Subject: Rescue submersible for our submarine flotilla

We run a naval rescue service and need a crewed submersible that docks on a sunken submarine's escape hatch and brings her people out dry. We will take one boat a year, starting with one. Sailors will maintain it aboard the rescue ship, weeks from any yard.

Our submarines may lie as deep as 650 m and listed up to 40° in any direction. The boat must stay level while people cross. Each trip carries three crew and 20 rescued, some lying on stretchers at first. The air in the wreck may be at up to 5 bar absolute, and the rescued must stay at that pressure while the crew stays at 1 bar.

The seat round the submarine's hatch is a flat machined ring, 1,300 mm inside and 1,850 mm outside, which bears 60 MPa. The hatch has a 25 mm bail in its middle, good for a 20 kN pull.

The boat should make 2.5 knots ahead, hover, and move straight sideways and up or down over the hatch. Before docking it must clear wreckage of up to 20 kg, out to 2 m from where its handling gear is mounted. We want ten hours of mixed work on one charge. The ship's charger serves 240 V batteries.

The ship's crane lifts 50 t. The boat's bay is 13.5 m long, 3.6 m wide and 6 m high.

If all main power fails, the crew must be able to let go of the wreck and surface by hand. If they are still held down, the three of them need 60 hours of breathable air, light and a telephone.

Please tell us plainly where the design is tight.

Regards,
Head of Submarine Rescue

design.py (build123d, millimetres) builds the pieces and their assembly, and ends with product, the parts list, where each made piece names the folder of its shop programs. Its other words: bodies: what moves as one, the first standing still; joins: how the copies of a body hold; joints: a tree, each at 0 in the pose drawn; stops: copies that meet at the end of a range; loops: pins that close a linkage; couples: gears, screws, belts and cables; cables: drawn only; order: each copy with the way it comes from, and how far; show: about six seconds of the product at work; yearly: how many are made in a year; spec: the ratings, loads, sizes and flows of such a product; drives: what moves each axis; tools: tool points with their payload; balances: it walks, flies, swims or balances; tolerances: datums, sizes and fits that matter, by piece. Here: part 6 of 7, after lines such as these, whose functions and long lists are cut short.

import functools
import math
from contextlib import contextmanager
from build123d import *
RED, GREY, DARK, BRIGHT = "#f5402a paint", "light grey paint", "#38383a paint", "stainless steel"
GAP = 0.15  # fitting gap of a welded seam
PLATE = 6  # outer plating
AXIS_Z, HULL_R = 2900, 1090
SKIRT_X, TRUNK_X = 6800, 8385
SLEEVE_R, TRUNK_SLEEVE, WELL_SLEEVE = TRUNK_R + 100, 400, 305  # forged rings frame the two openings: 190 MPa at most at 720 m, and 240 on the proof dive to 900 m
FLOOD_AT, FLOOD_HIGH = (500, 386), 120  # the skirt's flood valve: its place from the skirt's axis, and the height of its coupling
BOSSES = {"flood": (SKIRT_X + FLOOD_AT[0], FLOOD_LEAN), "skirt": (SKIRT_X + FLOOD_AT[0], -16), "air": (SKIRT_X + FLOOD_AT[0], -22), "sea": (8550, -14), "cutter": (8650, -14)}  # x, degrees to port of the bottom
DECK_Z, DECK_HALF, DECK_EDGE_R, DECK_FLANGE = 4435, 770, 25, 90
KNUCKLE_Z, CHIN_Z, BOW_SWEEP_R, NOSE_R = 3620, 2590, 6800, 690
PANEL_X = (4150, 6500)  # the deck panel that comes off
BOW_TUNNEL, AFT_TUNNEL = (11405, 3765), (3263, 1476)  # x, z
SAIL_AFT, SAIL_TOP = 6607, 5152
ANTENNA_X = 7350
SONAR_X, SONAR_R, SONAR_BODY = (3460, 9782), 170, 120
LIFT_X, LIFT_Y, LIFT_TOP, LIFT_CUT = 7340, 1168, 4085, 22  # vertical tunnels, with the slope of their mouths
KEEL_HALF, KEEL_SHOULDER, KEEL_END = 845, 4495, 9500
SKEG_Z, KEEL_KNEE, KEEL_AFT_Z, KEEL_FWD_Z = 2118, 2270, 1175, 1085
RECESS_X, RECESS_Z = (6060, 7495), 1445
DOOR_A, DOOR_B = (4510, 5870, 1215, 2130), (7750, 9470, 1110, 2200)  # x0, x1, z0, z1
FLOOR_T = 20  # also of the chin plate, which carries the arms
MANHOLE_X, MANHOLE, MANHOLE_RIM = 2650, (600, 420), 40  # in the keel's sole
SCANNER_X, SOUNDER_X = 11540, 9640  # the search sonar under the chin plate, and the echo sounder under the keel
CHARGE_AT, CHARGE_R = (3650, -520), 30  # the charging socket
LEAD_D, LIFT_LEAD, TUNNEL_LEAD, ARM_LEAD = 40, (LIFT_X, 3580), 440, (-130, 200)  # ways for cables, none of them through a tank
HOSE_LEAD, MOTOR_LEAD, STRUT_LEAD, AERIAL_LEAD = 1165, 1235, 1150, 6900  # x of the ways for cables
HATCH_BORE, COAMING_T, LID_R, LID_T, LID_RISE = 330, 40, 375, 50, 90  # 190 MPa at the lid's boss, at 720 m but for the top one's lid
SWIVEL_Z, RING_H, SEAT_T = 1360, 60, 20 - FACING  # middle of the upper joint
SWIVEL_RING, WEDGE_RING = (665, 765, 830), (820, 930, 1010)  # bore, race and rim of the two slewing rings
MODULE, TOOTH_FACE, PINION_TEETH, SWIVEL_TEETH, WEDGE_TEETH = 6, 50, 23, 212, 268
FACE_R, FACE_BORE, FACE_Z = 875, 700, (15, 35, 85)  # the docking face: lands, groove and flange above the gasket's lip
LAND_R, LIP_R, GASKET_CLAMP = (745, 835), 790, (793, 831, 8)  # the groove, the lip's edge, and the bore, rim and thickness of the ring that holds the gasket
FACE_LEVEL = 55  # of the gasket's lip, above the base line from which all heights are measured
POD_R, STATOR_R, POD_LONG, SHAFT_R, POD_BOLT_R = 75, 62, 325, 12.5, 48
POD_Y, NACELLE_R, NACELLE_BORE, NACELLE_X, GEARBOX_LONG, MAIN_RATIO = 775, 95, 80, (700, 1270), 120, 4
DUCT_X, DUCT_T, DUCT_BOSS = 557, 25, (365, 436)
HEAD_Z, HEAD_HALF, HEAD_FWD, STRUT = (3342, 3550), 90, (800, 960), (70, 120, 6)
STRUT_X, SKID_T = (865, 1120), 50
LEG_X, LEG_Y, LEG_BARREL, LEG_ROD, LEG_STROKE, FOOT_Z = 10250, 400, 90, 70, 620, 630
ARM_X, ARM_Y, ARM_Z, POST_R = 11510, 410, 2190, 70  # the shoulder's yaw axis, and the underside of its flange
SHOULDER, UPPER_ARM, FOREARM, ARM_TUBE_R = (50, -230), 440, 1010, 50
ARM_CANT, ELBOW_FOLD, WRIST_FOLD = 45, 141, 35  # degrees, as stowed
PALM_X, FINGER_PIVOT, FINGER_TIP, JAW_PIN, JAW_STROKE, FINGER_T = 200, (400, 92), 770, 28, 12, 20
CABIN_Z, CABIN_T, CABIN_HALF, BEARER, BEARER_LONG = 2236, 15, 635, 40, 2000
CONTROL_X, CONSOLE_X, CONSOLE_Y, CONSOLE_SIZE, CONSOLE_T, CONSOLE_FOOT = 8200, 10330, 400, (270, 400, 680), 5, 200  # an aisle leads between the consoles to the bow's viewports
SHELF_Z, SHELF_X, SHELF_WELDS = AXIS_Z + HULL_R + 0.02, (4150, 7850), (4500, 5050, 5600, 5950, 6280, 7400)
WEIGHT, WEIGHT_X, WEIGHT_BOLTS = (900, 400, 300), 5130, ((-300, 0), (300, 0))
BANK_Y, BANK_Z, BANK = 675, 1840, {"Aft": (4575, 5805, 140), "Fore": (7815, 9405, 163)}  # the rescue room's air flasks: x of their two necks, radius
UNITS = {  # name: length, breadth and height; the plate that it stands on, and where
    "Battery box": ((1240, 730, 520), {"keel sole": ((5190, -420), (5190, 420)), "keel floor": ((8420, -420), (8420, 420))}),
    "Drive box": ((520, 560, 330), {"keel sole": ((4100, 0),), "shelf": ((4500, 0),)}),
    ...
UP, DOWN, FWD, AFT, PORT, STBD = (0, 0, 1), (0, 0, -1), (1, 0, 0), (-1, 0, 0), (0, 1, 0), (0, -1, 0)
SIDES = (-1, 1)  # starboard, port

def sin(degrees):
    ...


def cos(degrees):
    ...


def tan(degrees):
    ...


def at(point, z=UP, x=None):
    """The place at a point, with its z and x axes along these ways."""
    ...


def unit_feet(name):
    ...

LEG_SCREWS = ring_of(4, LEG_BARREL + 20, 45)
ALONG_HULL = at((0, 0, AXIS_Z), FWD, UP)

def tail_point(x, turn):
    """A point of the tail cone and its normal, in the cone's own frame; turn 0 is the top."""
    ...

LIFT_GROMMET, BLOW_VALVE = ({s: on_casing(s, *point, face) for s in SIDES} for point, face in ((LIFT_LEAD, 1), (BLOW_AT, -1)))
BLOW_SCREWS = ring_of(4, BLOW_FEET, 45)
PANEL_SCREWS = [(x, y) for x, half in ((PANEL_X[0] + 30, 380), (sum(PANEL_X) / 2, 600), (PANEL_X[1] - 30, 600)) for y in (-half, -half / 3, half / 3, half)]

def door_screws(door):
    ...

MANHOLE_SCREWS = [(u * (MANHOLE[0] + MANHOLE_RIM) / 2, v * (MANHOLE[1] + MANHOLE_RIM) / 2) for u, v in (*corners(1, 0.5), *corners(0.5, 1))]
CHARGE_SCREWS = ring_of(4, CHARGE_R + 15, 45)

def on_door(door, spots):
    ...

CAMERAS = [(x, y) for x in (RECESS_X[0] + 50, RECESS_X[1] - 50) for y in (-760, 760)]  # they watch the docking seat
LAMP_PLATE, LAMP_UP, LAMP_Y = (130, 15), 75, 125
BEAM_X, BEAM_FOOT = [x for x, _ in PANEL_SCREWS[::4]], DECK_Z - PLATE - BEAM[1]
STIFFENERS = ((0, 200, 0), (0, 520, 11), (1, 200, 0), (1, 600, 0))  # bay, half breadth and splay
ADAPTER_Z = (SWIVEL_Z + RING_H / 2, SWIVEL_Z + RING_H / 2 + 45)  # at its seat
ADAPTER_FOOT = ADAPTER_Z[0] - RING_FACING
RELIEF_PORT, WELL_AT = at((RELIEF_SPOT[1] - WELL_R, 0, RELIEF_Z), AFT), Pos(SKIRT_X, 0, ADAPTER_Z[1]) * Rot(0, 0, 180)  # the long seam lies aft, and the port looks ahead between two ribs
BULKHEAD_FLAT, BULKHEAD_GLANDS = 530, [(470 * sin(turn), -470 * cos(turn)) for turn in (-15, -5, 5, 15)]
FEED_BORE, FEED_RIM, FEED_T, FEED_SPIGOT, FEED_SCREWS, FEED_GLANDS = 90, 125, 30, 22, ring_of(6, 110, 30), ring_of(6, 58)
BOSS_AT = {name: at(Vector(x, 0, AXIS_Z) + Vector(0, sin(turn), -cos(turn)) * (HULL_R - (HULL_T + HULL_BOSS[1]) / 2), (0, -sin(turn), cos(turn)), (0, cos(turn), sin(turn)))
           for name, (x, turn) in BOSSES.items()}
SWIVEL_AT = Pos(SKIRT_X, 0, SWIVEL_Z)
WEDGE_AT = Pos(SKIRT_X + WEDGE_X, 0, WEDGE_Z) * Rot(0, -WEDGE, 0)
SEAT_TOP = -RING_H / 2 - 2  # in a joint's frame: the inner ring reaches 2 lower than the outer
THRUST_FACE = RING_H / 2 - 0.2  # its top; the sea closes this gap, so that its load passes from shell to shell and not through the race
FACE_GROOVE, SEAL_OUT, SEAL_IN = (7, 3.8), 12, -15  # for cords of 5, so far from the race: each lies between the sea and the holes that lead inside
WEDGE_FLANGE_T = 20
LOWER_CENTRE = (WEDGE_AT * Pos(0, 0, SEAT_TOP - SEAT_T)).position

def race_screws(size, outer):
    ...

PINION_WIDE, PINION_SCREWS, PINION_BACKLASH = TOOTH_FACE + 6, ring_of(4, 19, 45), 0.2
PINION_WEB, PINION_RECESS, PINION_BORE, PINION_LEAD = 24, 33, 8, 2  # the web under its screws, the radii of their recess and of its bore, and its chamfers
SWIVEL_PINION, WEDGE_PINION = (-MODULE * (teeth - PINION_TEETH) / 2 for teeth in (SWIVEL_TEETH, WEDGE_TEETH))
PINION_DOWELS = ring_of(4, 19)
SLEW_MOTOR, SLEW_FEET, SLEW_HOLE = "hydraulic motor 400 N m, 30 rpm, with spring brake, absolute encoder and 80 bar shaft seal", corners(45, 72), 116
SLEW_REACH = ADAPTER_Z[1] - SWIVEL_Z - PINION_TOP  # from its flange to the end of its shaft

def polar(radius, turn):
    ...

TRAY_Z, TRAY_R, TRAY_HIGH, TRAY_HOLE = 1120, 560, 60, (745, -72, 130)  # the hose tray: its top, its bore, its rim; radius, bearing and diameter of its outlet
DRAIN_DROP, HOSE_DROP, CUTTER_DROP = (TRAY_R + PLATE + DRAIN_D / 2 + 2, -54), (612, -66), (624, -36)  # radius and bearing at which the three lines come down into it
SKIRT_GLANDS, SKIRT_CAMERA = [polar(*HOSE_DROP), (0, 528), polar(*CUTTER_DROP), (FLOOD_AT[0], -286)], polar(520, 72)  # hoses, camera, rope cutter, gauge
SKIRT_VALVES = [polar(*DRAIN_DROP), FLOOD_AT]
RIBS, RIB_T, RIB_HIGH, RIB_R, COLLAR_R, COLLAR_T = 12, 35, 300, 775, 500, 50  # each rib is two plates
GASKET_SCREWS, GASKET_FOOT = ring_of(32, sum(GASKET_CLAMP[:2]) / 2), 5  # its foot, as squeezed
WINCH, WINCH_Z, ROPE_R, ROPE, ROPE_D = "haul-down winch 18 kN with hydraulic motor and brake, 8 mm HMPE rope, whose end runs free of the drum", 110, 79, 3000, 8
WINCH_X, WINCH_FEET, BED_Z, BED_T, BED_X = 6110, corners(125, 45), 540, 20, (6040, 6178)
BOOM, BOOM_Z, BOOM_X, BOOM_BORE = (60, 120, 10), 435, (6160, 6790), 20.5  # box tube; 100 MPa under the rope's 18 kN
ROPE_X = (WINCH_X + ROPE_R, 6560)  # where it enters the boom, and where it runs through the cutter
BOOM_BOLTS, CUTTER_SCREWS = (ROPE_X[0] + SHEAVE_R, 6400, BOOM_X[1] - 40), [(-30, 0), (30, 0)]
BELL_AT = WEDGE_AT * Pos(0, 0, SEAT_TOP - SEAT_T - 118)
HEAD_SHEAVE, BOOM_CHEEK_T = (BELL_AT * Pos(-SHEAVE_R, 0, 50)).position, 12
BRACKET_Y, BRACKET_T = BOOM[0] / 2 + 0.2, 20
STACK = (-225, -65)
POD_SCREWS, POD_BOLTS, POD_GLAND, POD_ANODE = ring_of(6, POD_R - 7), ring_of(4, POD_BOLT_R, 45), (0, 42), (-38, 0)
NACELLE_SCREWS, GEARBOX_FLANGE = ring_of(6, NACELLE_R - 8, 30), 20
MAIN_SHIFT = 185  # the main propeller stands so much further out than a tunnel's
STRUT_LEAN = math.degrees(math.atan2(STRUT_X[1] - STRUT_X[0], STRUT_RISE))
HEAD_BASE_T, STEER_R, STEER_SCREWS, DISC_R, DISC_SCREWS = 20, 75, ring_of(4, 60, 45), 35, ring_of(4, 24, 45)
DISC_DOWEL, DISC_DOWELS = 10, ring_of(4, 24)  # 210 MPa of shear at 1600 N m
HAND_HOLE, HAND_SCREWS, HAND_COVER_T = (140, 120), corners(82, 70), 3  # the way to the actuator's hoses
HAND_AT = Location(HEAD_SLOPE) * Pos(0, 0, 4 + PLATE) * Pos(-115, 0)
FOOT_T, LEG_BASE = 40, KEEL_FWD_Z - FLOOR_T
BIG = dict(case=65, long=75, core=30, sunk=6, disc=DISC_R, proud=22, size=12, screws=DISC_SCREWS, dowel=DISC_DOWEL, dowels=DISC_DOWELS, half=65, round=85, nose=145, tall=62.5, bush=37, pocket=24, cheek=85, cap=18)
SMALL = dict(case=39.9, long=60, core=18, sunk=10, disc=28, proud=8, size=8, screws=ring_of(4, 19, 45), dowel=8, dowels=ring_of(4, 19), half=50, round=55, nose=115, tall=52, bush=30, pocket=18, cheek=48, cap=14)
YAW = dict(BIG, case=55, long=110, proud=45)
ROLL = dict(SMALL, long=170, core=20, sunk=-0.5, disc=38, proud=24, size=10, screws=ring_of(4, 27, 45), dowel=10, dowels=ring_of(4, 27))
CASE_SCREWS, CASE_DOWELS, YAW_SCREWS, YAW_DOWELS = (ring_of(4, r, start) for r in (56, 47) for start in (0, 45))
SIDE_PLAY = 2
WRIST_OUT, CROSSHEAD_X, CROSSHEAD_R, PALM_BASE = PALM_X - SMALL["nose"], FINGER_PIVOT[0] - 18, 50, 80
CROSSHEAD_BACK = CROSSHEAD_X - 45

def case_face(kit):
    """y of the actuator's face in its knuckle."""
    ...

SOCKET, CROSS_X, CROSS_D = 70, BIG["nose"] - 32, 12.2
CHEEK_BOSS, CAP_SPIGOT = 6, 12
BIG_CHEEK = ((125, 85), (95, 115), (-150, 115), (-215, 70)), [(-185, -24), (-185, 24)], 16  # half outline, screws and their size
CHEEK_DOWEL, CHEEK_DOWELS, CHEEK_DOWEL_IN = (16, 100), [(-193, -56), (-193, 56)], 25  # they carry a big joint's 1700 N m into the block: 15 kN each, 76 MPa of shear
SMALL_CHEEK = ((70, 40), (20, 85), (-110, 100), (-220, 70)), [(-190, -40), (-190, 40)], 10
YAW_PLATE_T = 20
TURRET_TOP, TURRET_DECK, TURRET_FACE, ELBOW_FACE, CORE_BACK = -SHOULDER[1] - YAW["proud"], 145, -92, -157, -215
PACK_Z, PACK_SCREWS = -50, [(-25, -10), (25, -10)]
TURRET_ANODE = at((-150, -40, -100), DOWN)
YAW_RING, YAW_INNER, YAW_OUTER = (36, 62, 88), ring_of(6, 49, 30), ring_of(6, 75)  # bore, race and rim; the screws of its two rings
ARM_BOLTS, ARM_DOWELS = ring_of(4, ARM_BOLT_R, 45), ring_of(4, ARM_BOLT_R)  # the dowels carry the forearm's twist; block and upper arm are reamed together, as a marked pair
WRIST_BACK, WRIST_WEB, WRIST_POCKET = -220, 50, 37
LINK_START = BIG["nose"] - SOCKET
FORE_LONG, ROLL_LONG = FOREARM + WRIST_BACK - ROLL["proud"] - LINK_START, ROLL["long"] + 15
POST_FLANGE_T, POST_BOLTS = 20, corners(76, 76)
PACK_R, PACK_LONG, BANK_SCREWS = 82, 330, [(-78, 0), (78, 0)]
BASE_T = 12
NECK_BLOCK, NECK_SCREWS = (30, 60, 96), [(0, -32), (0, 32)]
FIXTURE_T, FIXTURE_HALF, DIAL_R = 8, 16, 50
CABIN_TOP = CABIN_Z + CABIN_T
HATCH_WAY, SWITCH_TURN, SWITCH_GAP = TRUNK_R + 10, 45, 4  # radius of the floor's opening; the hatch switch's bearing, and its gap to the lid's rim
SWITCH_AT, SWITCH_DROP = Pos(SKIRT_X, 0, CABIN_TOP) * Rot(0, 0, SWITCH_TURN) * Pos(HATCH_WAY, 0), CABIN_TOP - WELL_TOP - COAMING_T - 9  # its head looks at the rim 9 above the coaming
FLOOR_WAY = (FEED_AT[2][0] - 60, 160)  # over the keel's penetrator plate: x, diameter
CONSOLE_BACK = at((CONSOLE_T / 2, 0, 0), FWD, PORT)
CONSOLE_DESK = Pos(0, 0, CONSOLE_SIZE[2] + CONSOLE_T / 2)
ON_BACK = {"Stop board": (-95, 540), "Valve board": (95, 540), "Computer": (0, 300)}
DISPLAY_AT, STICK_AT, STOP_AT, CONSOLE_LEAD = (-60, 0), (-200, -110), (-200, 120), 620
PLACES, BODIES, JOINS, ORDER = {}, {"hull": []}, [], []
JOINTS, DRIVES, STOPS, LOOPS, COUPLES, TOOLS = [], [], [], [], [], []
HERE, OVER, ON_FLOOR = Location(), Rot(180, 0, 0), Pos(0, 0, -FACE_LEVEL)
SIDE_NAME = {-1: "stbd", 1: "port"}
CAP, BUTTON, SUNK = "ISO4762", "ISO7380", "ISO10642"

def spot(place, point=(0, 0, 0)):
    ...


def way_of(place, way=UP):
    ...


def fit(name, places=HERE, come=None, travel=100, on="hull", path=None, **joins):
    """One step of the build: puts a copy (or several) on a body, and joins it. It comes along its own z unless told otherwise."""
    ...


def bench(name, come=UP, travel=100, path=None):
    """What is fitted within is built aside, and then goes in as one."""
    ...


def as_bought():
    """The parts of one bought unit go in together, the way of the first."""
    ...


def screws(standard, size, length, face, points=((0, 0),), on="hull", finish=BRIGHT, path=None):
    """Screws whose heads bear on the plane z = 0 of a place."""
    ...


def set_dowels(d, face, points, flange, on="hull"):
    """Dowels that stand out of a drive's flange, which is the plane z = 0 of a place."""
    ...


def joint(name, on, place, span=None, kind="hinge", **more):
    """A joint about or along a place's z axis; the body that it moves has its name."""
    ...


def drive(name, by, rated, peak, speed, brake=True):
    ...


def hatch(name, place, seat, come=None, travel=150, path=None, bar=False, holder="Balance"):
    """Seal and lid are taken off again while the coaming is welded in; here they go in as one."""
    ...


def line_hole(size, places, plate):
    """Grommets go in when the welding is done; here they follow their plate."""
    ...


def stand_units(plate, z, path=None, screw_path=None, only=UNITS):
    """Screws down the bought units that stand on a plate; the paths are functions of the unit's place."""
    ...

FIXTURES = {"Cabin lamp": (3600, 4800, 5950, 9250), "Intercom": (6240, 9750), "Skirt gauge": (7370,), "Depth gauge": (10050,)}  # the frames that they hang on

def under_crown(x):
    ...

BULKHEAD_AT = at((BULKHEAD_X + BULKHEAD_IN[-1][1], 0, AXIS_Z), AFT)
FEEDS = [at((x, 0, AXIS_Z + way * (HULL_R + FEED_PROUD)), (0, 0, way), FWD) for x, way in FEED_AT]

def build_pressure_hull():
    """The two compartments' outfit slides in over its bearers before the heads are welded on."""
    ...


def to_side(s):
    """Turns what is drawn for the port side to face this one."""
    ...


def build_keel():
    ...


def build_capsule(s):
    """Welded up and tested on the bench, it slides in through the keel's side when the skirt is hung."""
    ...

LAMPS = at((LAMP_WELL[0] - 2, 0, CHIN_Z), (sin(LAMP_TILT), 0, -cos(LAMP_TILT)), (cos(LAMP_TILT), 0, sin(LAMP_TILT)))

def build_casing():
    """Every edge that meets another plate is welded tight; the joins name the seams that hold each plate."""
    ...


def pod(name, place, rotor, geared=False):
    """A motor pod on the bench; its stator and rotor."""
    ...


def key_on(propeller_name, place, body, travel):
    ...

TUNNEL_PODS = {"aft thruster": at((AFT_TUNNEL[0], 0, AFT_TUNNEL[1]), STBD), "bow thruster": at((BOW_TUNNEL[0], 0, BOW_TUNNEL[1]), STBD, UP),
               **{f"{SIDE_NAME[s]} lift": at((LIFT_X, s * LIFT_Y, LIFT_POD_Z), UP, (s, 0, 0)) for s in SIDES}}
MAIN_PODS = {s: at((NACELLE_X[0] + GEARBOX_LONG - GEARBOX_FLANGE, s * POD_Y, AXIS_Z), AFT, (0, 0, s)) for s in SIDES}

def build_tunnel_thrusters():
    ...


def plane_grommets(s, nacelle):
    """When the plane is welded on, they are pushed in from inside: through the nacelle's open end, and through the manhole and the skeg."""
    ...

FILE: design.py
def build_stern(s):
    side, axis, pivot, place = SIDE_NAME[s], Pos(0, s * POD_Y, AXIS_Z), Pos(DUCT_X, s * POD_Y, AXIS_Z), MAIN_PODS[s]
    duct, rotor, main = f"{side} duct", f"{side} rotor", f"{side} propeller"
    head, skid_top = pivot * Pos(0, 0, HEAD_Z[0] - AXIS_Z), pivot * Pos(0, 0, AXIS_Z - HEAD_Z[0])
    with bench(f"{side} stern plane", (0, s, 0), 300):
        nacelle = fit("Nacelle", axis * at((NACELLE_X[0], 0, 0), FWD, UP))
        fit("Nacelle nose", axis * at((NACELLE_X[1], 0, 0), FWD, UP), weld=nacelle)
        upper, lower = ("Plane skin", "Plane skin twin")[::s]
        skin = fit(upper, Pos(0, 0, AXIS_Z), travel=120, weld=[nacelle, "Tail cone-1"])
        fit(lower, Pos(0, 0, AXIS_Z) * OVER, travel=120, weld=[nacelle, skin, "Tail cone-1"])
        struts = [fit("Strut", axis * flip * Pos(STRUT_X[1], 0, NACELLE_R + GAP) * Rot(0, -STRUT_LEAN, 0), weld=nacelle) for flip in (HERE, OVER)]
        skid = fit("Skid", skid_top, DOWN, weld=struts[1])
        base = fit("Head base", head, weld=struts[0])
        line_hole(LEAD_D, [head * Pos(STRUT_X[0] - DUCT_X, 0, HEAD_BASE_T)], base)
        fit("Head top", head * Pos(0, 0, HEAD_BASE_T), weld=fit("Head wall", head * Pos(0, 0, HEAD_BASE_T), weld=base))
    plane_grommets(s, nacelle)
    with as_bought():
        steering = fit("Steering case", head * Pos(0, 0, HEAD_BASE_T), travel=250), fit("Steering shaft", head * Pos(0, 0, HEAD_BASE_T), on=duct)
    screws(SUNK, 10, 40, head * OVER, STEER_SCREWS)
    fit("Head cover", head * Pos(0, 0, HEAD_BASE_T) * HAND_AT, travel=30)
    screws(BUTTON, 6, 10, head * Pos(0, 0, HEAD_BASE_T) * HAND_AT * Pos(0, 0, HAND_COVER_T), HAND_SCREWS, finish=RED)
    fit("Big bush", skid_top, travel=40, press=skid)
    fit("Big trunnion", pivot * Pos(0, 0, -DUCT_BOSS[1]), travel=40, on=duct)
    with bench(duct, AFT, 700):
        halves, bosses = [], []
        for flip in (HERE, OVER):
            halves.append(fit("Duct half", pivot * flip, on=duct, weld=list(halves)))
            bosses.append(fit("Duct boss", pivot * flip, on=duct, weld=halves[-1]))
    fit("Duct dowel", [pivot * Pos(x, y, DUCT_BOSS[0]) for x, y in DISC_DOWELS], on=duct, path=[(0, 0, -110), (-700, 0, 0)], press=bosses[0])
    for flip in (HERE, OVER):
        screws(CAP, 12, 90, pivot * flip * Pos(0, 0, DUCT_BOSS[0]) * OVER, DISC_SCREWS, duct, path=[way_of(flip, (0, 0, -110)), (-700, 0, 0)])
    with bench(f"{side} main motor", AFT, 1100):
        motor = pod(f"{side} main", place, rotor, geared=True)
        with as_bought():
            fit("Gearbox case", place, travel=120)
            gearing = fit("Gearbox sun", place, on=rotor), fit("Gearbox output", place, on=main)
        screws(CAP, 8, 100, place * Pos(0, 0, GEARBOX_LONG - 34), POD_BOLTS)
    screws(CAP, 8, 35, place * Pos(0, 0, GEARBOX_LONG), NACELLE_SCREWS)
    key_on("Main propeller", place * Pos(0, 0, MAIN_SHIFT), main, 500)
    drive(joint(duct, "hull", pivot, (-30, 30)), steering, 1500, 1800, 15)
    drive(joint(main, "hull", place), motor, 210, 300, 2700, brake=False)
    COUPLES.append({"follows": joint(rotor, "hull", place), "drive": main, "ratio": MAIN_RATIO, "between": list(gearing), "unit": True})


def slew_drive(name, place, x, teeth, gear, on, screw_long, path=None):
    """Motor and pinion of a skirt joint."""
    foot, pinion = place * Pos(x, 0, ADAPTER_Z[1] - SWIVEL_Z), f"{name} pinion"
    with as_bought():
        motor = fit("Slew motor", foot, travel=140, on=on, path=path), fit("Slew shaft", foot, on=pinion)
    screws(CAP, 12, screw_long, foot * Pos(0, 0, 16), SLEW_FEET, on, path=path)
    set_dowels(8, foot * at((0, 0, -SLEW_REACH), DOWN), PINION_DOWELS, motor[1], pinion)
    teeth_at = foot * Pos(0, 0, -SLEW_REACH - PINION_WIDE) * Rot(0, 0, 180)
    COUPLES.append({"follows": joint(pinion, on, foot), "drive": name, "ratio": teeth / PINION_TEETH, "between": [fit("Pinion", teeth_at, way_of(place, DOWN), 40, pinion), gear]})
    screws(CAP, 8, 40, teeth_at * Pos(0, 0, PINION_WIDE - PINION_WEB) * OVER, PINION_SCREWS, pinion, path=[way_of(place, (0, 0, -80))])
    return motor


def slewing_ring(name, place, size, fixed, moving, seat):
    fit(f"{name} lower seal", place * Pos(0, 0, SEAT_TOP + FACE_GROOVE[1] / 2), on=moving, glue=seat)
    with as_bought():
        fit(f"{name} inner ring", place, on=moving)
        outer = fit(f"{name} outer ring", place, on=fixed)
    screws(CAP, 12, 60, place * Pos(0, 0, THRUST_FACE - 18), race_screws(size, 0), moving)
    fit(f"{name} upper seal", place * Pos(0, 0, RING_H / 2 - FACE_GROOVE[1] / 2), on=fixed, glue=outer)


ACROSS_WEDGE = WEDGE_AT * Rot(0, 0, 90)  # its -x points to starboard
WINCH_FOOT = Pos(WINCH_X, 0, BED_Z + BED_T) * Rot(0, 0, -90)
DRUM_AT = WINCH_FOOT * at((0, 0, WINCH_Z), AFT)
ROPE_START = DRUM_AT.position + Vector(ROPE_R, 0, 0)
FAIRLEAD = BELL_AT.position
GRAB_TOP = FAIRLEAD - Vector(0, 0, 55)
CUTTER_AT = at((ROPE_X[1], 0, BOOM_Z - BOOM[1] / 2), DOWN, FWD)
TRAY_AT = Pos(SKIRT_X, 0, TRAY_Z)


def boom_bolt(x, half, on, z=BOOM_Z):
    across = at((x, 0, z), PORT)
    screws(CAP, 20, 10 * round((2 * half + 30) / 10), across * Pos(0, 0, half), on=on)
    fit("Hinge nut", across * OVER * Pos(0, 0, half), travel=40, on=on)


def build_haul_down(on, flange):
    brackets = [fit("Boom bracket", Pos(0, y, 0), way_of(WEDGE_AT, FWD), 300, on, weld=flange) for y in (-BRACKET_Y, BRACKET_Y + BRACKET_T)]
    fit("Winch bed", travel=40, on=on, weld=brackets)
    with as_bought():
        winch = fit("Winch frame", WINCH_FOOT, on=on, path=[(0, 0, 5), (600, 0, 0)]), fit("Winch drum", DRUM_AT, on="winch")
    screws(CAP, 12, 30, WINCH_FOOT * Pos(0, 0, 14), WINCH_FEET, on)
    with bench("rope boom", FWD, 320):
        boom = fit("Rope boom", Pos(0, 0, BOOM_Z), on=on)
        side = BOOM[0] / 2 + 0.05
        cheeks = [fit("Boom cheek", Pos(0, s * (side + BOOM_CHEEK_T / 2), 0), (0, s, 0), on=on, weld=boom) for s in SIDES]
        fit("Rope bell", BELL_AT, way_of(BELL_AT, DOWN), 40, on, weld=cheeks)
        fit("Sheave", at((BOOM_BOLTS[0], 0, BOOM_Z), PORT), AFT, 150, on)
        fit("Sheave", at((BOOM_BOLTS[2], 0, BOOM_Z), PORT), on=on, path=[(90, 0, 0), (0, 0, -150)])
        boom_bolt(BOOM_BOLTS[2], side + BOOM_CHEEK_T, on)
        fit("Head sheave", at(HEAD_SHEAVE, PORT), UP, 100, on)
        boom_bolt(HEAD_SHEAVE.X, side + BOOM_CHEEK_T, on, HEAD_SHEAVE.Z)
        fit("Rope cutter", CUTTER_AT, travel=40, on=on)
        screws(CAP, 8, 20, CUTTER_AT * Pos(0, 0, 10), CUTTER_SCREWS, on)
    for x in BOOM_BOLTS[:2]:
        boom_bolt(x, BRACKET_Y + BRACKET_T, on)
    return winch


def build_skirt():
    """The adapter is welded to the well first; the skirt then goes up to it, and is screwed on from above while the capsules are out."""
    upper, lower, face = "swivel", "wedge", Pos(LOWER_CENTRE.X, 0, FACE_LEVEL)
    inward = lambda lift, x, y: [way_of(WEDGE_AT, (0, 0, lift)), way_of(WEDGE_AT, (x, y, 0))]
    deck, roof = Pos(SKIRT_X, 0, ADAPTER_Z[1]), Pos(SKIRT_X, 0, ADAPTER_FOOT)
    with bench("skirt adapter", DOWN, 500):
        adapter, ribs = fit("Skirt adapter", SWIVEL_AT, weld="Well-1"), []
        for s in SIDES:
            ribs += fit("Adapter rib", [deck * Rot(0, 0, 360 * (k + 0.5) / RIBS) * Pos(0, s * (RIB_T + 0.1) / 2) for k in range(RIBS)], weld=adapter)
        fit("Well collar", deck * Pos(0, 0, RIB_HIGH), weld=[*ribs, "Well-1", "Well sleeve-1"])
        hatch("docking", at((SKIRT_X, 0, ADAPTER_FOOT - COAMING_T), DOWN, FWD), adapter, holder="Hanging balance")
        fit("Motor seal", deck * Pos(SWIVEL_PINION, 0, 1.5), travel=400, glue=adapter)
        swivel_motor = slew_drive(upper, SWIVEL_AT, SWIVEL_PINION, SWIVEL_TEETH, "Swivel inner ring-1", "hull", 35, [(0, 0, 130), (-400, 0, 0)])
        fit("Penetrator", [deck * Pos(x, y) for x, y in SKIRT_GLANDS], travel=400)
        fit("Drain check valve", deck * Pos(*SKIRT_VALVES[0]), travel=400)
        fit("Drain stop valve", roof * Rot(0, 0, DRAIN_DROP[1]) * at((DRAIN_DROP[0], 0, 0), DOWN, AFT), travel=30)
        fit("Flood valve", deck * Pos(*FLOOD_AT), travel=400)
        fit("Camera", roof * at((*SKIRT_CAMERA, 0), DOWN), travel=30)
    fit("Well relief valve", WELL_AT * RELIEF_PORT, path=[(800, 0, 0), (0, -1300, 0)])
    with bench("skirt", DOWN, 500):
        flange = fit("Docking flange", face, on=lower)
        for land in ("Outer land", "Inner land"):
            fit(land, face, DOWN, on=lower, weld=flange)
        halves = []
        for s in SIDES:
            halves.append(fit(f"Lower wedge {SIDE_NAME[s]}", HERE, (0, s, 0), on=lower, weld=[flange, *halves]))
        wedge_seat = fit("Wedge seat", WEDGE_AT, on=lower, weld=halves)
        clamp = face * Pos(0, 0, FACE_Z[1] - GASKET_FOOT - GASKET_CLAMP[2]) * OVER
        fit("Face gasket", face, DOWN, on=lower)
        fit("Gasket clamp", clamp, on=lower)
        screws(SUNK, 8, 30, clamp, GASKET_SCREWS, lower)
        slewing_ring("Wedge", WEDGE_AT, WEDGE_RING, upper, lower, wedge_seat)
        with bench("upper wedge", way_of(WEDGE_AT), 150):
            flange, halves = fit("Wedge flange", WEDGE_AT, on=upper), []
            for s in SIDES:
                halves.append(fit(f"Upper wedge {SIDE_NAME[s]}", HERE, (0, s, 0), 100 + 400 * (s > 0), upper, weld=[flange, *halves]))
                if s < 0:
                    with bench("hose tray", PORT, 850):
                        tray = fit("Hose tray", TRAY_AT, on=upper, weld=halves)
                        fit("Tray rim", TRAY_AT, on=upper, weld=tray)
            swivel_seat = fit("Swivel seat", SWIVEL_AT, on=upper, weld=fit("Edge ring", SWIVEL_AT, on=upper, weld=halves))
            top, to_middle = ACROSS_WEDGE * Pos(0, 0, RING_H / 2 + WEDGE_FLANGE_T), inward(130, 0, -WEDGE_PINION)
            fit("Motor pad", top * Pos(WEDGE_PINION, 0, 0), on=upper, path=to_middle)
            wedge_motor = slew_drive(lower, ACROSS_WEDGE, WEDGE_PINION, WEDGE_TEETH, "Wedge inner ring-1", upper, 60, to_middle)
            winch = build_haul_down(upper, flange)
        screws(CAP, 12, 40, top, race_screws(WEDGE_RING, 1), upper, RED)
        slewing_ring("Swivel", SWIVEL_AT, SWIVEL_RING, "hull", upper, swivel_seat)
    for s in SIDES:
        screws(CAP, 12, 65, deck, [(x, y) for x, y in race_screws(SWIVEL_RING, 1) if s * y > 0], finish=RED, path=[(0, 0, 360), (0, s * 1100, 0)])
    fit("Grab", Pos(GRAB_TOP), DOWN, 500, "grab")
    drive(joint(upper, "hull", SWIVEL_AT, (-180, 180)), swivel_motor, 3500, 4200, 15)
    drive(joint(lower, upper, WEDGE_AT, (0, 180)), wedge_motor, 4400, 5300, 12)
    drive(joint("winch", upper, DRUM_AT), winch, 1400, 1550, 120)
    COUPLES.append({"follows": joint("grab", upper, at(FAIRLEAD, DOWN), (0, ROPE), "cord"), "drive": "winch", "ratio": round(math.radians(ROPE_R), 3), "drum": winch[1]})
    TOOLS.append({"on": "Docking flange-1", "at": spot(ON_FLOOR * face), "payload_kg": 100})


def build_leg(s):
    place, leg = Pos(LEG_X, s * LEG_Y, LEG_BASE), f"{SIDE_NAME[s]} leg"
    with as_bought():
        cylinder = fit("Leg barrel", place, DOWN, 750), fit("Leg rod", place, on=leg)
    screws(CAP, 12, 40, place * Pos(0, 0, -20) * OVER, LEG_SCREWS, finish=RED)
    foot = Pos(LEG_X, s * LEG_Y, FOOT_Z)
    fit("Foot", foot, DOWN, on=leg)
    screws(CAP, 20, 50, foot * Pos(0, 0, 22) * OVER, on=leg)
    drive(joint(leg, "hull", place * OVER, (0, LEG_STROKE), "slide"), cylinder, 75000, 80000, 60)


def beam(place, y):
    """The place so far to one side of a joint, looking out along its axis."""
    return place * at((0, y, 0), (0, y, 0), FWD)


def fork(kit, fixed, place, link, name, build_link, cap=None):
    """A bending joint: the cheeks on the core at this place, with the knuckle and its link between them."""
    size, (_, holes, bolt) = ("Big", BIG_CHEEK) if kit is BIG else ("Small", SMALL_CHEEK)
    drive_side, idle_side = (beam(place, s * (kit["half"] + SIDE_PLAY)) for s in (1, -1))

    def cheek_on(side):
        plate = fit(f"{size} cheek", side, travel=40, on=fixed)
        screws(CAP, bolt, 90 if kit is BIG else 50, side * Pos(0, 0, kit["cheek"] - bolt - 1), holes, fixed, DARK)
        if kit is BIG:
            fit("Cheek dowel", [side * Pos(x, y, -CHEEK_DOWEL_IN) for x, y in CHEEK_DOWELS], travel=115, on=fixed, press=plate)
        return plate

    cheeks = [cheek_on(drive_side)]
    with bench(name, way_of(idle_side), 220):
        knuckle_copy = fit(f"{size} knuckle", link, on=name)
        face = at((0, case_face(kit), 0), PORT, FWD if kit is BIG else UP)
        with as_bought():
            case = fit(f"{size} actuator", link * face, travel=120, on=name)
            output = fit(f"{size} output", place * face, on=fixed)
        set_dowels(kit["dowel"], drive_side, kit["dowels"], output, fixed)
        if kit is BIG:
            set_dowels(kit["dowel"], beam(link, case_face(kit) - kit["long"]), CASE_DOWELS, case, name)
            screws(CAP, 8, 40, beam(link, 9 - kit["half"]), CASE_SCREWS, name, DARK)
        else:
            for flip in (HERE, OVER):
                screws(BUTTON, 10, 25, link * Pos(0, case_face(kit) - 30, 0) * flip * Pos(0, 0, kit["round"]), on=name, finish=DARK)
        fit(f"{size} bush", beam(link, -kit["half"]), travel=40, on=name, press=knuckle_copy)
        fit(f"{size} trunnion", idle_side, travel=40, on=fixed)
        build_link()
    cheeks.append(cheek_on(idle_side))
    for side, plate in zip((drive_side, idle_side), cheeks):
        screws(CAP, kit["size"], 35 if kit is BIG else 25, side * Pos(0, 0, 1.5 * kit["size"]), kit["screws"], fixed, DARK)
        if cap:
            fit(cap, side * Pos(0, 0, kit["cheek"] + CHEEK_BOSS), travel=20, on=fixed, press=plate)
    return output, case


def arm_frames(s):
    """Shoulder, elbow, forearm, wrist and hand, as stowed."""
    shoulder = Pos(ARM_X + SHOULDER[0], s * ARM_Y, ARM_Z + SHOULDER[1])
    elbow = shoulder * Pos(UPPER_ARM, 0, 0) * Rot(s * ARM_CANT, 0, 0)
    forearm = elbow * Rot(0, ELBOW_FOLD, 0)
    wrist = forearm * Pos(FOREARM, 0, 0)
    return shoulder, elbow, forearm, wrist, wrist * Rot(0, WRIST_FOLD, 0)


def ahead(place, x):
    """The place so far along a link, looking along it."""
    return place * at((x, 0, 0), FWD, UP)

def build_arm(s):
    yaw, pitch, bend, roll, nod, turn, jaw = (f"{SIDE_NAME[s]} {name}" for name in ("yaw", "shoulder", "elbow", "forearm roll", "wrist bend", "wrist roll", "jaw"))
    shoulder, elbow, forearm, wrist, hand = arm_frames(s)
    post, roll_face, wrist_face = at((ARM_X, s * ARM_Y, ARM_Z), DOWN, FWD), ahead(forearm, LINK_START + FORE_LONG), ahead(hand, SMALL["nose"])
    about_y, fingers, motors = at((0, 0, 0), PORT), {}, {}

    def socket(name, link, body):
        tube = fit(name, ahead(link, LINK_START), on=body)
        screws(CAP, 12, 130, link * Pos(CROSS_X, 0, BIG["tall"]), on=body, finish=DARK)
        return tube

    def hand_link():
        with as_bought():
            motors[turn] = fit("Wrist motor", wrist_face, on=nod), fit("Wrist shaft", wrist_face, on=turn)
            motors[jaw] = motors[turn][1], fit("Jaw piston", wrist_face, on=jaw)
        for flip in (HERE, OVER):
            screws(BUTTON, 10, 25, hand * flip * Pos(SMALL["nose"] - 30, 0, SMALL["tall"]), on=nod, finish=DARK)
        set_dowels(SMALL["dowel"], ahead(hand, PALM_X), SMALL["dowels"], motors[turn][1], turn)
        palm = fit("Palm", hand, way_of(wrist_face), 180, turn)
        screws(CAP, 8, 90, ahead(hand, PALM_X + PALM_BASE), SMALL["screws"], turn, DARK)
        crosshead = fit("Crosshead", hand, way_of(wrist_face), 120, jaw)
        screws(CAP, 12, 45, ahead(hand, CROSSHEAD_BACK + 28), on=jaw)
        for name, flip in ((f"{SIDE_NAME[s]} finger", HERE), (f"{SIDE_NAME[s]} thumb", OVER)):
            pin, pivot = (hand * flip * Pos(FINGER_PIVOT[0], 0, z) * about_y for z in (JAW_PIN, FINGER_PIVOT[1]))
            fit("Jaw pin", pin, on=jaw, press=crosshead)
            fit("Finger", hand * flip, travel=130, on=name)
            fit("Finger pin", pivot, travel=130, on=turn, press=palm)
            fingers[name] = pivot
            LOOPS.append({"type": "slot", "between": [name, jaw], "at": spot(ON_FLOOR * pin), "axis": way_of(pin), "along": way_of(hand * flip)})
        TOOLS.append({"on": palm, "at": spot(ON_FLOOR * hand, (FINGER_TIP - 20, 0, 0)), "payload_kg": 25})

    def forearm_link():
        fit("Roll housing", roll_face, on=bend, weld=socket("Forearm", forearm, bend))
        with as_bought():
            motors[roll] = fit("Roll actuator", roll_face, travel=200, on=bend), fit("Roll output", roll_face, on=roll)
        for flip in (HERE, OVER):
            screws(BUTTON, 10, 25, forearm * flip * Pos(LINK_START + FORE_LONG - 30, 0, ARM_TUBE_R), on=bend, finish=DARK)
        set_dowels(ROLL["dowel"], ahead(wrist, WRIST_BACK), ROLL["dowels"], motors[roll][1], roll)
        fit("Wrist block", wrist, way_of(roll_face), on=roll)
        screws(CAP, 10, 65, ahead(wrist, WRIST_BACK + WRIST_WEB), ROLL["screws"], roll, DARK)
        motors[nod] = fork(SMALL, roll, wrist, hand, nod, hand_link, "Wrist cap")

    def upper_link():
        set_dowels(BIG["dowel"], ahead(elbow, CORE_BACK), ARM_DOWELS, socket("Upper arm", shoulder, pitch), pitch)
        fit("Elbow block", elbow, FWD, on=pitch)
        screws(CAP, 12, 65, ahead(elbow, ELBOW_FACE - 13), ARM_BOLTS, pitch, DARK)
        motors[bend] = fork(BIG, pitch, elbow, forearm, bend, forearm_link, "Elbow cap")

    with bench(f"{SIDE_NAME[s]} arm", DOWN, 140):
        plate = Pos(ARM_X, s * ARM_Y, ARM_Z - YAW_PLATE_T)
        fit("Yaw plate", plate)
        with as_bought():
            motors[yaw] = fit("Yaw actuator", post, UP, 80), fit("Yaw output", post, on=yaw)
        set_dowels(YAW["dowel"], post, YAW_DOWELS, motors[yaw][0])
        screws(SUNK, 8, 35, post * Pos(0, 0, YAW_PLATE_T), YAW_SCREWS)
        set_dowels(YAW["dowel"], post * Pos(0, 0, YAW["proud"]), YAW["dowels"], motors[yaw][1], yaw)
        with bench(f"{SIDE_NAME[s]} turret", DOWN):
            fit("Turret", shoulder, on=yaw)
            with as_bought():
                fit("Yaw inner ring", plate, on=yaw), fit("Yaw outer ring", plate)
            screws(CAP, 10, 35, plate * Pos(0, 0, -12), YAW_INNER, yaw)
            fit("Anode", shoulder * TURRET_ANODE, travel=20, on=yaw)
        screws(SUNK, 8, 35, plate * Pos(0, 0, YAW_PLATE_T), YAW_OUTER)
        screws(CAP, 12, 60, shoulder * Pos(-SHOULDER[0], 0, TURRET_DECK) * OVER, YAW["screws"], yaw, DARK)
        pack = shoulder * at((CORE_BACK, 0, PACK_Z), AFT, STBD)
        bank = pack * at((-s * PACK_R, 0, PACK_LONG / 2), (-s, 0, 0), UP)
        fit("Valve pack", pack, on=yaw)
        fit("Valve bank", bank, on=yaw)
        screws(CAP, 5, 12, bank * Pos(0, 0, 3), BANK_SCREWS, yaw)
        screws(CAP, 12, 140, shoulder * at((TURRET_FACE, 0, PACK_Z), FWD, PORT), PACK_SCREWS, yaw, DARK)
        motors[pitch] = fork(BIG, yaw, shoulder, shoulder, pitch, upper_link)
    for k in SIDES:
        screws(CAP, 12, 40, Pos(ARM_X, s * ARM_Y, ARM_Z + POST_FLANGE_T), [p for p in POST_BOLTS if p[1] * k > 0], finish=RED, path=[(0, 0, 45), (0, 60 * k, 0), (900, 0, 0)])
    for name, on, place, span, rated, speed in ((yaw, "hull", post * OVER, (-60, 60), 1600, 20), (pitch, yaw, shoulder * about_y, (-30, 90), 1600, 20), (bend, pitch, elbow * about_y, (-120, 0), 1600, 20),
                                                (roll, bend, roll_face, (-135, 135), 350, 30), (nod, roll, wrist * about_y, (-60 - WRIST_FOLD, 60 - WRIST_FOLD), 350, 30), (turn, nod, wrist_face, None, 170, 180)):
        drive(joint(name, on, place, span), motors[name], rated, round(1.1 * rated), speed)
    drive(joint(jaw, turn, wrist_face, (0, JAW_STROKE), "slide"), motors[jaw], 25000, 30000, 10)
    for name, pivot in fingers.items():
        joint(name, turn, pivot)


def load_equipment():
    by_door = lambda lift: lambda x, y: [(0, 0, lift), (0, math.copysign(1300, y), 0)]
    by_aft_door = lambda lift: lambda x, y: [(0, 0, lift), (sum(DOOR_A[:2]) / 2 - x, 0, 0), (0, -1300, 0)]
    by_panel = lambda lift: lambda x, y: [(0, 0, lift), (PANEL_X[1] - 590 - x, 0, 0), (0, 0, 500)]
    for name, place, skin in (("Tail foam", ALONG_HULL, "Tail cone-1"), *((f"Sponson foam {side}", Location(), f"Aft casing {side}-1") for side in SIDE_NAME.values())):
        foam = fit(name, place, glue=skin)
        ORDER[-1] = {"put": [foam], "in_place": "poured"}
    stand_units("keel sole", KEEL_AFT_Z, by_aft_door(85), by_aft_door(380), ["Drive box"])
    outside = at((0, 0, KEEL_AFT_Z - FLOOR_T), DOWN, FWD)
    fit("Charging socket", Pos(*CHARGE_AT) * outside, travel=120)
    screws(CAP, 6, 20, Pos(*CHARGE_AT) * outside * Pos(0, 0, 8), CHARGE_SCREWS, finish=RED)
    fit("Manhole cover", Pos(MANHOLE_X, 0) * outside)
    screws(BUTTON, 8, 20, Pos(MANHOLE_X, 0) * outside * Pos(0, 0, PLATE), MANHOLE_SCREWS, finish=RED)
    fit("Drop weight", Pos(WEIGHT_X, 0, KEEL_AFT_Z - FLOOR_T), DOWN, 900)
    fit("Anode", Pos(WEIGHT_X, 0) * outside * Pos(0, 0, WEIGHT[2]), travel=20)
    fit("Release bolt", [Pos(WEIGHT_X + x, y, KEEL_AFT_Z) for x, y in WEIGHT_BOLTS], path=by_door(150)(0, -1))
    stand_units("keel floor", KEEL_FWD_Z, by_door(70), by_door(110), ["Hydraulic pack", "Skirt pump"])
    for plate, z in (("keel sole", KEEL_AFT_Z), ("keel floor", KEEL_FWD_Z)):
        for x, y in UNITS["Battery box"][1][plate]:
            place, feet = Pos(x, y, z) * Rot(0, 0, 180 * (y < 0)), unit_feet("Battery box")
            fit("Shoulder screw", [place * Pos(*foot) for foot in feet[:2]], path=by_door(110)(x, y))
            fit("Battery box", place, path=[(0, math.copysign(50, y), 0), *by_door(85)(x, y)])
            screws(CAP, 12, 30, place * Pos(0, 0, BASE_T), feet[2:], path=by_door(120)(x, y))
    for end, (aft, fwd, _) in BANK.items():
        for s in SIDES:
            fit(f"{end} air flask", Pos((aft + fwd) / 2, s * BANK_Y, BANK_Z) * to_side(s), (0, s, 0), 400)
            for x in (aft, fwd):
                screws(CAP, 12, 80, at((x, s * (BANK_Y + NECK_BLOCK[1] / 2), BANK_Z), (0, s, 0), FWD), NECK_SCREWS)
    fit("Echo sounder", at((SOUNDER_X, 0, KEEL_FWD_Z - FLOOR_T), DOWN), travel=30)
    fit("Search sonar", at((SCANNER_X, 0, CHIN_Z - FLOOR_T), DOWN), travel=30)
    for s, place in BLOW_VALVE.items():
        inboard = lambda lift: [way_of(place, (0, 0, lift)), (0, -s * 400, 0), (0, 0, 500)]
        fit("Blow valve", place, path=inboard(10))
        screws(CAP, 6, 16, place * Pos(0, 0, 10), BLOW_SCREWS, path=inboard(130))
    stand_units("shelf", SHELF_Z + FLOOR_T, by_panel(5), by_panel(280), ["Air bottle"])
    stand_units("shelf", SHELF_Z + FLOOR_T, only=["Drive box", "Hydraulic pack", "Oxygen bottle"])
    for name, y in (("Floodlight", -LAMP_Y), ("Camera", 0), ("Floodlight", LAMP_Y)):
        fit(name, LAMPS * Pos(LAMP_UP, y), travel=200)
    for s in SIDES:
        fit("Camera", [at((x, y, RECESS_Z), DOWN) for x, y in CAMERAS if y * s > 0], path=[(0, 0, -25), (0, s * 600, 0)])
        for name, door in (("Aft door", DOOR_A), (f"Fore door {SIDE_NAME[s]}", DOOR_B)):
            place = at(((door[0] + door[1]) / 2, s * KEEL_HALF, (door[2] + door[3]) / 2), (0, s, 0), (-s, 0, 0))
            fit(name, place, travel=60)
            screws(BUTTON, 6, 12, place * Pos(0, 0, PLATE), on_door(door, door_screws(door)), finish=RED)
    with bench("deck panel"):
        panel = fit("Deck panel")
        fit("Panel stiffener", [Pos(sum(BEAM_X[k:k + 2]) / 2, s * y, DECK_Z - PLATE) * Rot(0, 0, s * splay) for k, y, splay in STIFFENERS for s in SIDES], DOWN, weld=panel)
    screws(BUTTON, 10, 20, Pos(0, 0, DECK_Z), PANEL_SCREWS, finish=RED)


build_pressure_hull()
build_keel()
build_casing()
build_tunnel_thrusters()
build_skirt()
for hand_side in SIDES:
    build_capsule(hand_side)
    build_stern(hand_side)
    build_leg(hand_side)
    build_arm(hand_side)
load_equipment()

# ---------------------------------------------------------------- cables and hoses
CABLES = []
POWER, SIGNAL, HOSE, GAS, WATER = "#e07010 rubber", "#2060b0 rubber", "black rubber", "#d8d8d8 rubber", "#2c7a4a rubber"
SCRUBBER_TOP = CABIN_TOP + UNITS["Scrubber"][0][2]
UNDER_FLASK, UNDER_FLOOR = 1640, CABIN_Z - 100
SHOULDER_LOOP, WRIST_LOOP = (CORE_BACK - PACK_LONG / 2, 305), (-110, 225)  # x at which a hose loop sets out, and how far it stands off its joint's axis


def lead(d, finish, *route, bend=8):
    """A cable along a row of corners, each rounded over so many diameters; a name in the row is the body that carries the corners after it."""
    body, points = "hull", []
    for item in route:
        if isinstance(item, str):
            body = item
        else:
            points.append((body, Vector(item) + ON_FLOOR.position))
    legs = [b[1] - a[1] for a, b in zip(points, points[1:])]
    share = [leg.length * (0.98 if k in (0, len(legs) - 1) else 0.49) for k, leg in enumerate(legs)]
    marks = [(*points[0], legs[0])]
    for k, (body, corner) in enumerate(points[1:-1]):
        before, after, turn = legs[k].normalized(), legs[k + 1].normalized(), legs[k].get_angle(legs[k + 1])
        reach = min(bend * d * max(1, tan(turn / 2)), share[k], share[k + 1])
        crown = [(body, corner + (after - before).normalized() * reach * tan(turn / 4), before + after)] if turn > 60 and reach < 6 * d else []
        marks += [(body, corner - before * reach, before), *crown, (body, corner + after * reach, after)]
    marks.append((*points[-1], legs[-1]))
    CABLES.append({"d": d, "finish": finish, "through": [[body, [round(v, 2) for v in point], [round(v, 4) for v in way.normalized()]] for body, point, way in marks]})


def cone_way(x, turn, *heights):
    """Corners on the axis of a hole in the tail cone."""
    point, way = tail_point(x, turn)
    return [spot(ALONG_HULL, point + way * height) for height in heights]


def into_pod(place, reach):
    return [spot(place, (*POD_GLAND, -POD_LONG - out)) for out in (30 + reach, 30)]


def gland(feed, k, *heights):
    return [spot(FEEDS[feed], (*FEED_GLANDS[k], z)) for z in heights]


def lane(s, across, up):
    """Forward past the well, between its sleeve, the capsule and the hull."""
    return [(x, s * (SLEEVE_R + (11, 28, 42)[across]), 1800 + 27 * up) for x in (5950, 7600)]


def keel_box(x, y, z=1745):
    """Up out of the keel's drive box."""
    return [(x, y, KEEL_AFT_Z + UNITS["Drive box"][0][2]), (x, y, z)]


def on_unit(name, plate, u, *heights):
    """Points over a unit in the cabin, so far ahead of its middle."""
    (x, y), top = UNITS[name][1][plate][0], CABIN_TOP + UNITS[name][0][2]
    return [(x + u, y, top + height) for height in heights]


def lay_power():
    lead(20, POWER, (5700, -150, 1695), (5700, -150, 1780), (5700, 150, 1780), (5700, 150, 1695))
    y = lane(1, 0, 0)[0][1]
    lead(20, POWER, (5765, y, 1540), (5860, y, 1540), (5860, y, 1800), (7740, y, 1800), (7740, y, 1540), (7845, y, 1540))
    lead(20, POWER, (7900, -150, 1605), (7900, -150, 1700), (7900, 150, 1700), (7900, 150, 1605))
    lead(20, POWER, *keel_box(4260, -200), lane(-1, 0, 0)[0], (7760, -y, 1800), (7760, -y, 1540), (7845, -y, 1540))
    lead(20, POWER, (4615, -180, 1400), (4315, -180, 1400))
    lead(20, POWER, (*CHARGE_AT, KEEL_AFT_Z + 80), (*CHARGE_AT, 1400), (CHARGE_AT[0] + 80, -180, 1400), (3885, -180, 1400))
    lead(20, POWER, *keel_box(4020, 120), (2550, 150, 1745), (2150, 170, 2150), (1960, 330, 2600), (1960, 330, 3200), (2300, 60, 3780), (2400, 0, 4200), (4000, 60, 4200), (4285, 60, 4200))
    lead(14, POWER, (4715, 0, 4160), (4920, 0, 4160))
    for s, motor_y in zip(SIDES, (-600, 300)):
        lead(14, POWER, *keel_box(4200, s * 230), *lane(s, 1, 0), (8000, s * 440, 1780), (9000, s * 440, UNDER_FLASK), (9240, motor_y, UNDER_FLASK), (9240, motor_y, KEEL_FWD_Z + 280))
        lead(22, POWER, *keel_box(3950, s * 50), (2550, s * 190, 1745), (2150, s * 210, 2120), (1450, s * 330, 2720), *cone_way(MOTOR_LEAD, -90 * s, -130, 12), *into_pod(MAIN_PODS[s], 76))
        lead(14, POWER, (4650, s * 270, 4200), (4650, s * 520, 4200), (5300, s * 700, 4120), (5600, s * 740, 3850), (LIFT_X - 100, s * 800, 3760), *[spot(LIFT_GROMMET[s], (0, 0, z)) for z in (-75, 75)],
             (LIFT_X, s * 1060, 3260), *into_pod(TUNNEL_PODS[f"{SIDE_NAME[s]} lift"], 100))
    lead(14, POWER, (3885, 200, 1400), (3750, 200, 1400), (3650, TUNNEL_LEAD, AFT_TUNNEL[1]), (3400, TUNNEL_LEAD, AFT_TUNNEL[1]), *into_pod(TUNNEL_PODS["aft thruster"], TUNNEL_LEAD - 355))
    lead(14, POWER, (4550, 270, 4260), (4550, 480, 4260), (5200, 680, 4270), (10400, 680, 4270), (BOW_TUNNEL[0], TUNNEL_LEAD, 4200), (BOW_TUNNEL[0], TUNNEL_LEAD, BOW_TUNNEL[1] + 130), *into_pod(TUNNEL_PODS["bow thruster"], TUNNEL_LEAD - 355))
    for place in (*MAIN_PODS.values(), *TUNNEL_PODS.values()):  # each motor's own leads, from the fitting to the winding
        lead(12, POWER, *[spot(place, (*POD_GLAND, z)) for z in (-POD_LONG - 30, STACK[0] - 16)])


def back(s, name, u, v, *heights):
    """Points over a board or the computer on a console's back."""
    return [spot(Pos(CONSOLE_X, s * CONSOLE_Y, CABIN_TOP) * CONSOLE_BACK, (ON_BACK[name][0] + u, ON_BACK[name][1] + v, z)) for z in heights]


def through_boss(name, *heights):
    """Corners on the axis of a hull boss, above its inner face."""
    return [spot(BOSS_AT[name], (0, 0, z)) for z in heights]


def on_fixture(x, u, v, z):
    return spot(under_crown(x), (u, v, z))


def to_helm(k, s):
    """From the keel, through its penetrator plate, and under the floor to the back of a console, so that the aisle stays clear."""
    z = UNDER_FLOOR - 14 * k
    return [*gland(2, k, 160), *gland(2, k, FEEDS[2].position.Z - z), (10520, s * (CONSOLE_Y - 100), z), (10520, s * CONSOLE_Y, CABIN_TOP + 100)]


def lay_keel_signals():
    lead(12, SIGNAL, *keel_box(4130, -240), *lane(-1, 2, 0), (9100, -330, 1700), (9560, -200, 1610), *to_helm(0, -1), *back(-1, "Stop board", 40, -44, 170, 26))
    for s, k, block_top in ((-1, 1, (9340, -130, KEEL_FWD_Z + 280)), (1, 5, (9340, 590, KEEL_FWD_Z + 340))):
        lead(10, SIGNAL, block_top, (*block_top[:2], 1540), *to_helm(k, s), *back(s, "Computer", 40, -50, 170, 80))
    for s, k, (x, _) in zip((1, -1), (4, 2), WEIGHT_BOLTS):
        lead(6, SIGNAL, (WEIGHT_X + x, 0, KEEL_AFT_Z + 40), (WEIGHT_X + x, 0, 1750), *lane(s, 0, 3), (9200, s * 100, 1650), *to_helm(k, s), *back(s, "Computer", -40, -50, 170, 80))
    lead(8, SIGNAL, (SOUNDER_X, 0, KEEL_FWD_Z - 6), (SOUNDER_X, 0, 1170), (9480, 110, 1200), (9480, 110, 1600), (8000, 460, 1780), *lane(1, 2, 0)[::-1], *keel_box(4160, 240, 1730)[::-1])
    for x, y in CAMERAS:
        s = door_side(y)
        start, end = lane(s, 2, 2 + (x > SKIRT_X))
        lead(8, SIGNAL, (x, y, RECESS_Z + 14), (x, y, 1505), (x, end[1], 1530), (x, *end[1:]), start, *keel_box(4070 + 30 * (x > SKIRT_X), s * 180, 1730)[::-1])
    (x, y), level = SKIRT_CAMERA, ADAPTER_FOOT - 60
    lead(8, SIGNAL, (SKIRT_X + x - 34, y, level), *into_skirt(1, level, lane(1, 2, 1)[0][2]), lane(1, 2, 1)[0], *keel_box(4130, 240, 1730)[::-1])

def lay_signals():
    overhead = lambda y: [(9900, y, 3700), (10480, y, 3300)]
    lead(12, SIGNAL, (4450, -270, 4260), (4450, -450, 4260), (5200, -680, 4270), (9400, -680, 4270), *gland(1, 0, 230, -370), *overhead(0), *back(-1, "Stop board", 40, -44, 150, 26))
    for k, (x, y) in enumerate(BULKHEAD_GLANDS):
        door, side = [spot(BULKHEAD_AT, (x, y, z)) for z in (130, -170)], door_side(x)
        onward = [*door, (8050, side * 480, 3600), (9000, side * 480, 3600), (9900, side * 480, 3600), (10480, side * 300, 3200), *back(side, "Computer", 30 * k - 60, 50, 190, 80)]
        if k == 0:
            lead(10, POWER, (3000, 0, SCRUBBER_TOP), (3000, 0, 3690), (7200, x, 3690), *door, (8050, -480, 3500), (9050, -350, 3300), *on_unit("Emergency battery", "control floor", 0, 0))
        elif k < 3:
            start = ([(SONAR_X[0], 0, DECK_Z - 90), (SONAR_X[0], 0, 4250), (3900, 330, 4300), (4800, 420, 4345), (6600, 300, 4345)],
                     [(ANTENNA_X, 0, SAIL_TOP - 50), (ANTENNA_X, 0, 4850), (AERIAL_LEAD, 0, 4650), (AERIAL_LEAD, 0, 4330)])[k - 1]
            lead(10, SIGNAL, *start, *gland(0, k - 1, 160, -340), *onward)
        else:
            for s in SIDES:
                start = [*[spot(BLOW_VALVE[s], (0, 0, z)) for z in (110, 160)], (6550, s * 660, 4100), (6600, s * 100, 4230)]
                lead(6, SIGNAL, *start, *[Vector(p) + (0, 3.5 * s, 0) for p in (*gland(0, 5, 160, -340), *onward)])
            bay = BOSSES["flood"][0]
            start = [*[spot(SWITCH_AT, (u, 0, -SWITCH_DROP)) for u in (-SWITCH_GAP, 120)], (bay, 420, CABIN_TOP - SWITCH_DROP), (bay, 640, 2330), (bay, 860, 2900), (bay, 600, 3520)]
            lead(4, SIGNAL, *start, *[Vector(p) + (0, 0, 5) for p in onward])
    lead(10, POWER, (9050, -170, 2400), (9050, 190, 2400))
    lead(4, POWER, *on_unit("Emergency battery", "control floor", -130, 0, 60), *on_unit("Release pump", "control floor", 50, 60, 0))  # to the hatch lamp
    for source, stations in (((3000, -40, SCRUBBER_TOP), (*FIXTURES["Cabin lamp"][:3], FIXTURES["Intercom"][0])),
                             (on_unit("Emergency battery", "control floor", -60, 0)[0], (FIXTURES["Cabin lamp"][3], FIXTURES["Intercom"][1]))):
        start = [source, (*source[:2], 3700), on_fixture(stations[0], -120, -60, 28)]
        for x in stations:
            lead(6, POWER, *start, on_fixture(x, -FIXTURE_HALF, -60, 28))
            start = [on_fixture(x, FIXTURE_HALF, -60, 28)]
    lead(6, SIGNAL, *start, on_fixture(x, 100, -60, 28), *overhead(200), *back(1, "Computer", 90, 50, 170, 80))
    lead(4, SIGNAL, *[on_fixture(FIXTURES["Depth gauge"][0], u, 0, DIAL_R) for u in (FIXTURE_HALF, 90)], (10480, -200, 3300), *back(-1, "Computer", 90, 50, 170, 80))
    lead(8, SIGNAL, (SCANNER_X, 0, CHIN_Z - 6), (SCANNER_X, 0, CHIN_Z + 110), *[spot(LAMPS, (LAMP_UP, 0, -z)) for z in (90, 14)])
    lead(8, SIGNAL, (SONAR_X[1], 0, DECK_Z - 90), (SONAR_X[1], 0, 4200), (9400, -650, 4200), (5200, -650, 4300), (4400, -420, 4300), (4400, -270, 4300))
    behind_lamp = lambda y, out: [spot(LAMPS, (LAMP_UP, y, -z)) for z in (out, 14)]
    lead(10, SIGNAL, (4380, 270, 4290), (4380, 450, 4290), (5200, 650, 4310), (9300, 650, 4310), *down_the_bow(1, -30, 11620, 450), *behind_lamp(0, 130))
    for s in SIDES:
        desk = lambda where, *heights: [spot(Pos(CONSOLE_X, s * CONSOLE_Y, CABIN_TOP) * CONSOLE_DESK, (*where, z)) for z in heights]
        hole = [spot(Pos(CONSOLE_X, s * CONSOLE_Y, CABIN_TOP), (x, 0, CONSOLE_LEAD)) for x in (-50, 70)]
        lead(8, SIGNAL, *behind_lamp(0, 60)[::-1], *behind_lamp(s * LAMP_Y, 60))
        lead(10, POWER, (9193, -300 + 30 * s, 2330), (FLOOR_WAY[0] - 40, 20 * s, 2330), (FLOOR_WAY[0] - 40, 20 * s, UNDER_FLOOR + 30), (10490, s * CONSOLE_Y, UNDER_FLOOR + 30), *back(s, "Computer", 0, -50, 150, 80))
        lead(4, SIGNAL, *desk(STOP_AT, -47, -90), *hole, *back(s, "Stop board", -8, -44, 70, 26))
        lead(4, SIGNAL, *desk(STICK_AT, -25, -80), *hole, *back(s, "Computer", -20, 70, 130, 80))
        lead(6, SIGNAL, *[spot(Pos(CONSOLE_X, s * CONSOLE_Y, CABIN_TOP) * CONSOLE_DESK, (x, 0, 100)) for x in (DISPLAY_AT[0] + 45, 150)], *back(s, "Computer", 20, 70, 150, 80))
        for board, u, v in (("Valve board", -48, -44), ("Valve board", -47, 44), *[("Stop board", -43, -44)] * (s > 0)):
            lead(4, POWER if v < 0 else SIGNAL, *back(s, board, u, v, 26, 110), *back(s, "Computer", ON_BACK[board][0] + v / 4, 70, 110, 80))
        chin = (ARM_X + ARM_LEAD[0], s * (ARM_Y + ARM_LEAD[1]))
        for k, plug in zip(SIDES, (-8, 25)):
            x, y = chin[0] + 9, chin[1] + 3.5 * k
            coil = Vector(ARM_X + SHOULDER[0] + CORE_BACK - 87 + 26 * k, s * (ARM_Y + PACK_R + 5), ARM_Z + SHOULDER[1] + PACK_Z + 30)
            lead(6, SIGNAL, *back(s, "Valve board", plug, -44, 26, 150), *overhead(s * 68 + 8 * k)[::-1], *[Vector(p) + (3.5 * k, 0, 0) for p in gland(1, 1 if s > 0 else 3, -370, 120)],
                 *down_the_bow(s, 7 * k, x, y), (x, y, CHIN_Z - 130), f"{SIDE_NAME[s]} yaw", coil + (0, 0, 190), coil)
    ends = back(1, "Stop board", 45, -44, 26, 135), back(-1, "Stop board", -43, -44, 135, 26)
    lead(4, SIGNAL, *ends[0], (*ends[0][1][:2], UNDER_FLOOR + 60), (*ends[1][0][:2], UNDER_FLOOR + 60), *ends[1])


def door_side(y):
    return 1 if y > 0 else -1


def down_the_bow(s, drop, x, y):
    return [(9590, s * 690, 4150 - drop), (10600, s * 700, 3950 - drop), (11080, s * 690, 3520 - drop), (x, y, 3150)]


def to_valve_pack(s, x, y, abaft):
    """Through the chin plate, and in a loop on to the turret."""
    top = Vector(ARM_X + SHOULDER[0] + CORE_BACK - abaft, s * ARM_Y, ARM_Z + SHOULDER[1] + PACK_Z + PACK_R)
    return [(x, y, CHIN_Z - 130), f"{SIDE_NAME[s]} yaw", top + (0, 0, 130), top]


def round_skirt(radius, turn, z):
    x, y = polar(radius, turn)
    return (SKIRT_X + x, y, z)


def into_skirt(k, *heights):
    return [(SKIRT_X + SKIRT_GLANDS[k][0], SKIRT_GLANDS[k][1], z) for z in heights]


LOOP_TURN = 75  # the bearing of the loop's bight, which rolls 100 degrees either way as the swivel turns its 180


def tray_loop(d, drop, outer, outlet):
    """Down into the tray, along its rim, round the bight, back along the shell, and on to the outlet's axis."""
    (inner, start), z = drop, TRAY_Z + d / 2 + 0.5
    bight, r = Rot(0, 0, LOOP_TURN) * Pos((inner + outer) / 2, 0), (outer - inner) / 2 / cos(22.5)
    run = lambda radius, first, last: [round_skirt(radius / cos(7.5), turn, z) for turn in range(first, last, 15)]
    return [round_skirt(inner, start, z), round_skirt(inner / cos(24), start + 24, z), *run(inner + 1, start + 56, LOOP_TURN - 10), "swivel",
            *[spot(Pos(SKIRT_X, 0, z) * bight, (-r * cos(turn), r * sin(turn), 0)) for turn in (22.5, 67.5, 112.5, 157.5)],
            *run(outer, -12, LOOP_TURN - 10)[::-1], round_skirt(outer, TRAY_HOLE[1] + 24, z + d), round_skirt(outlet, TRAY_HOLE[1], z + d)]
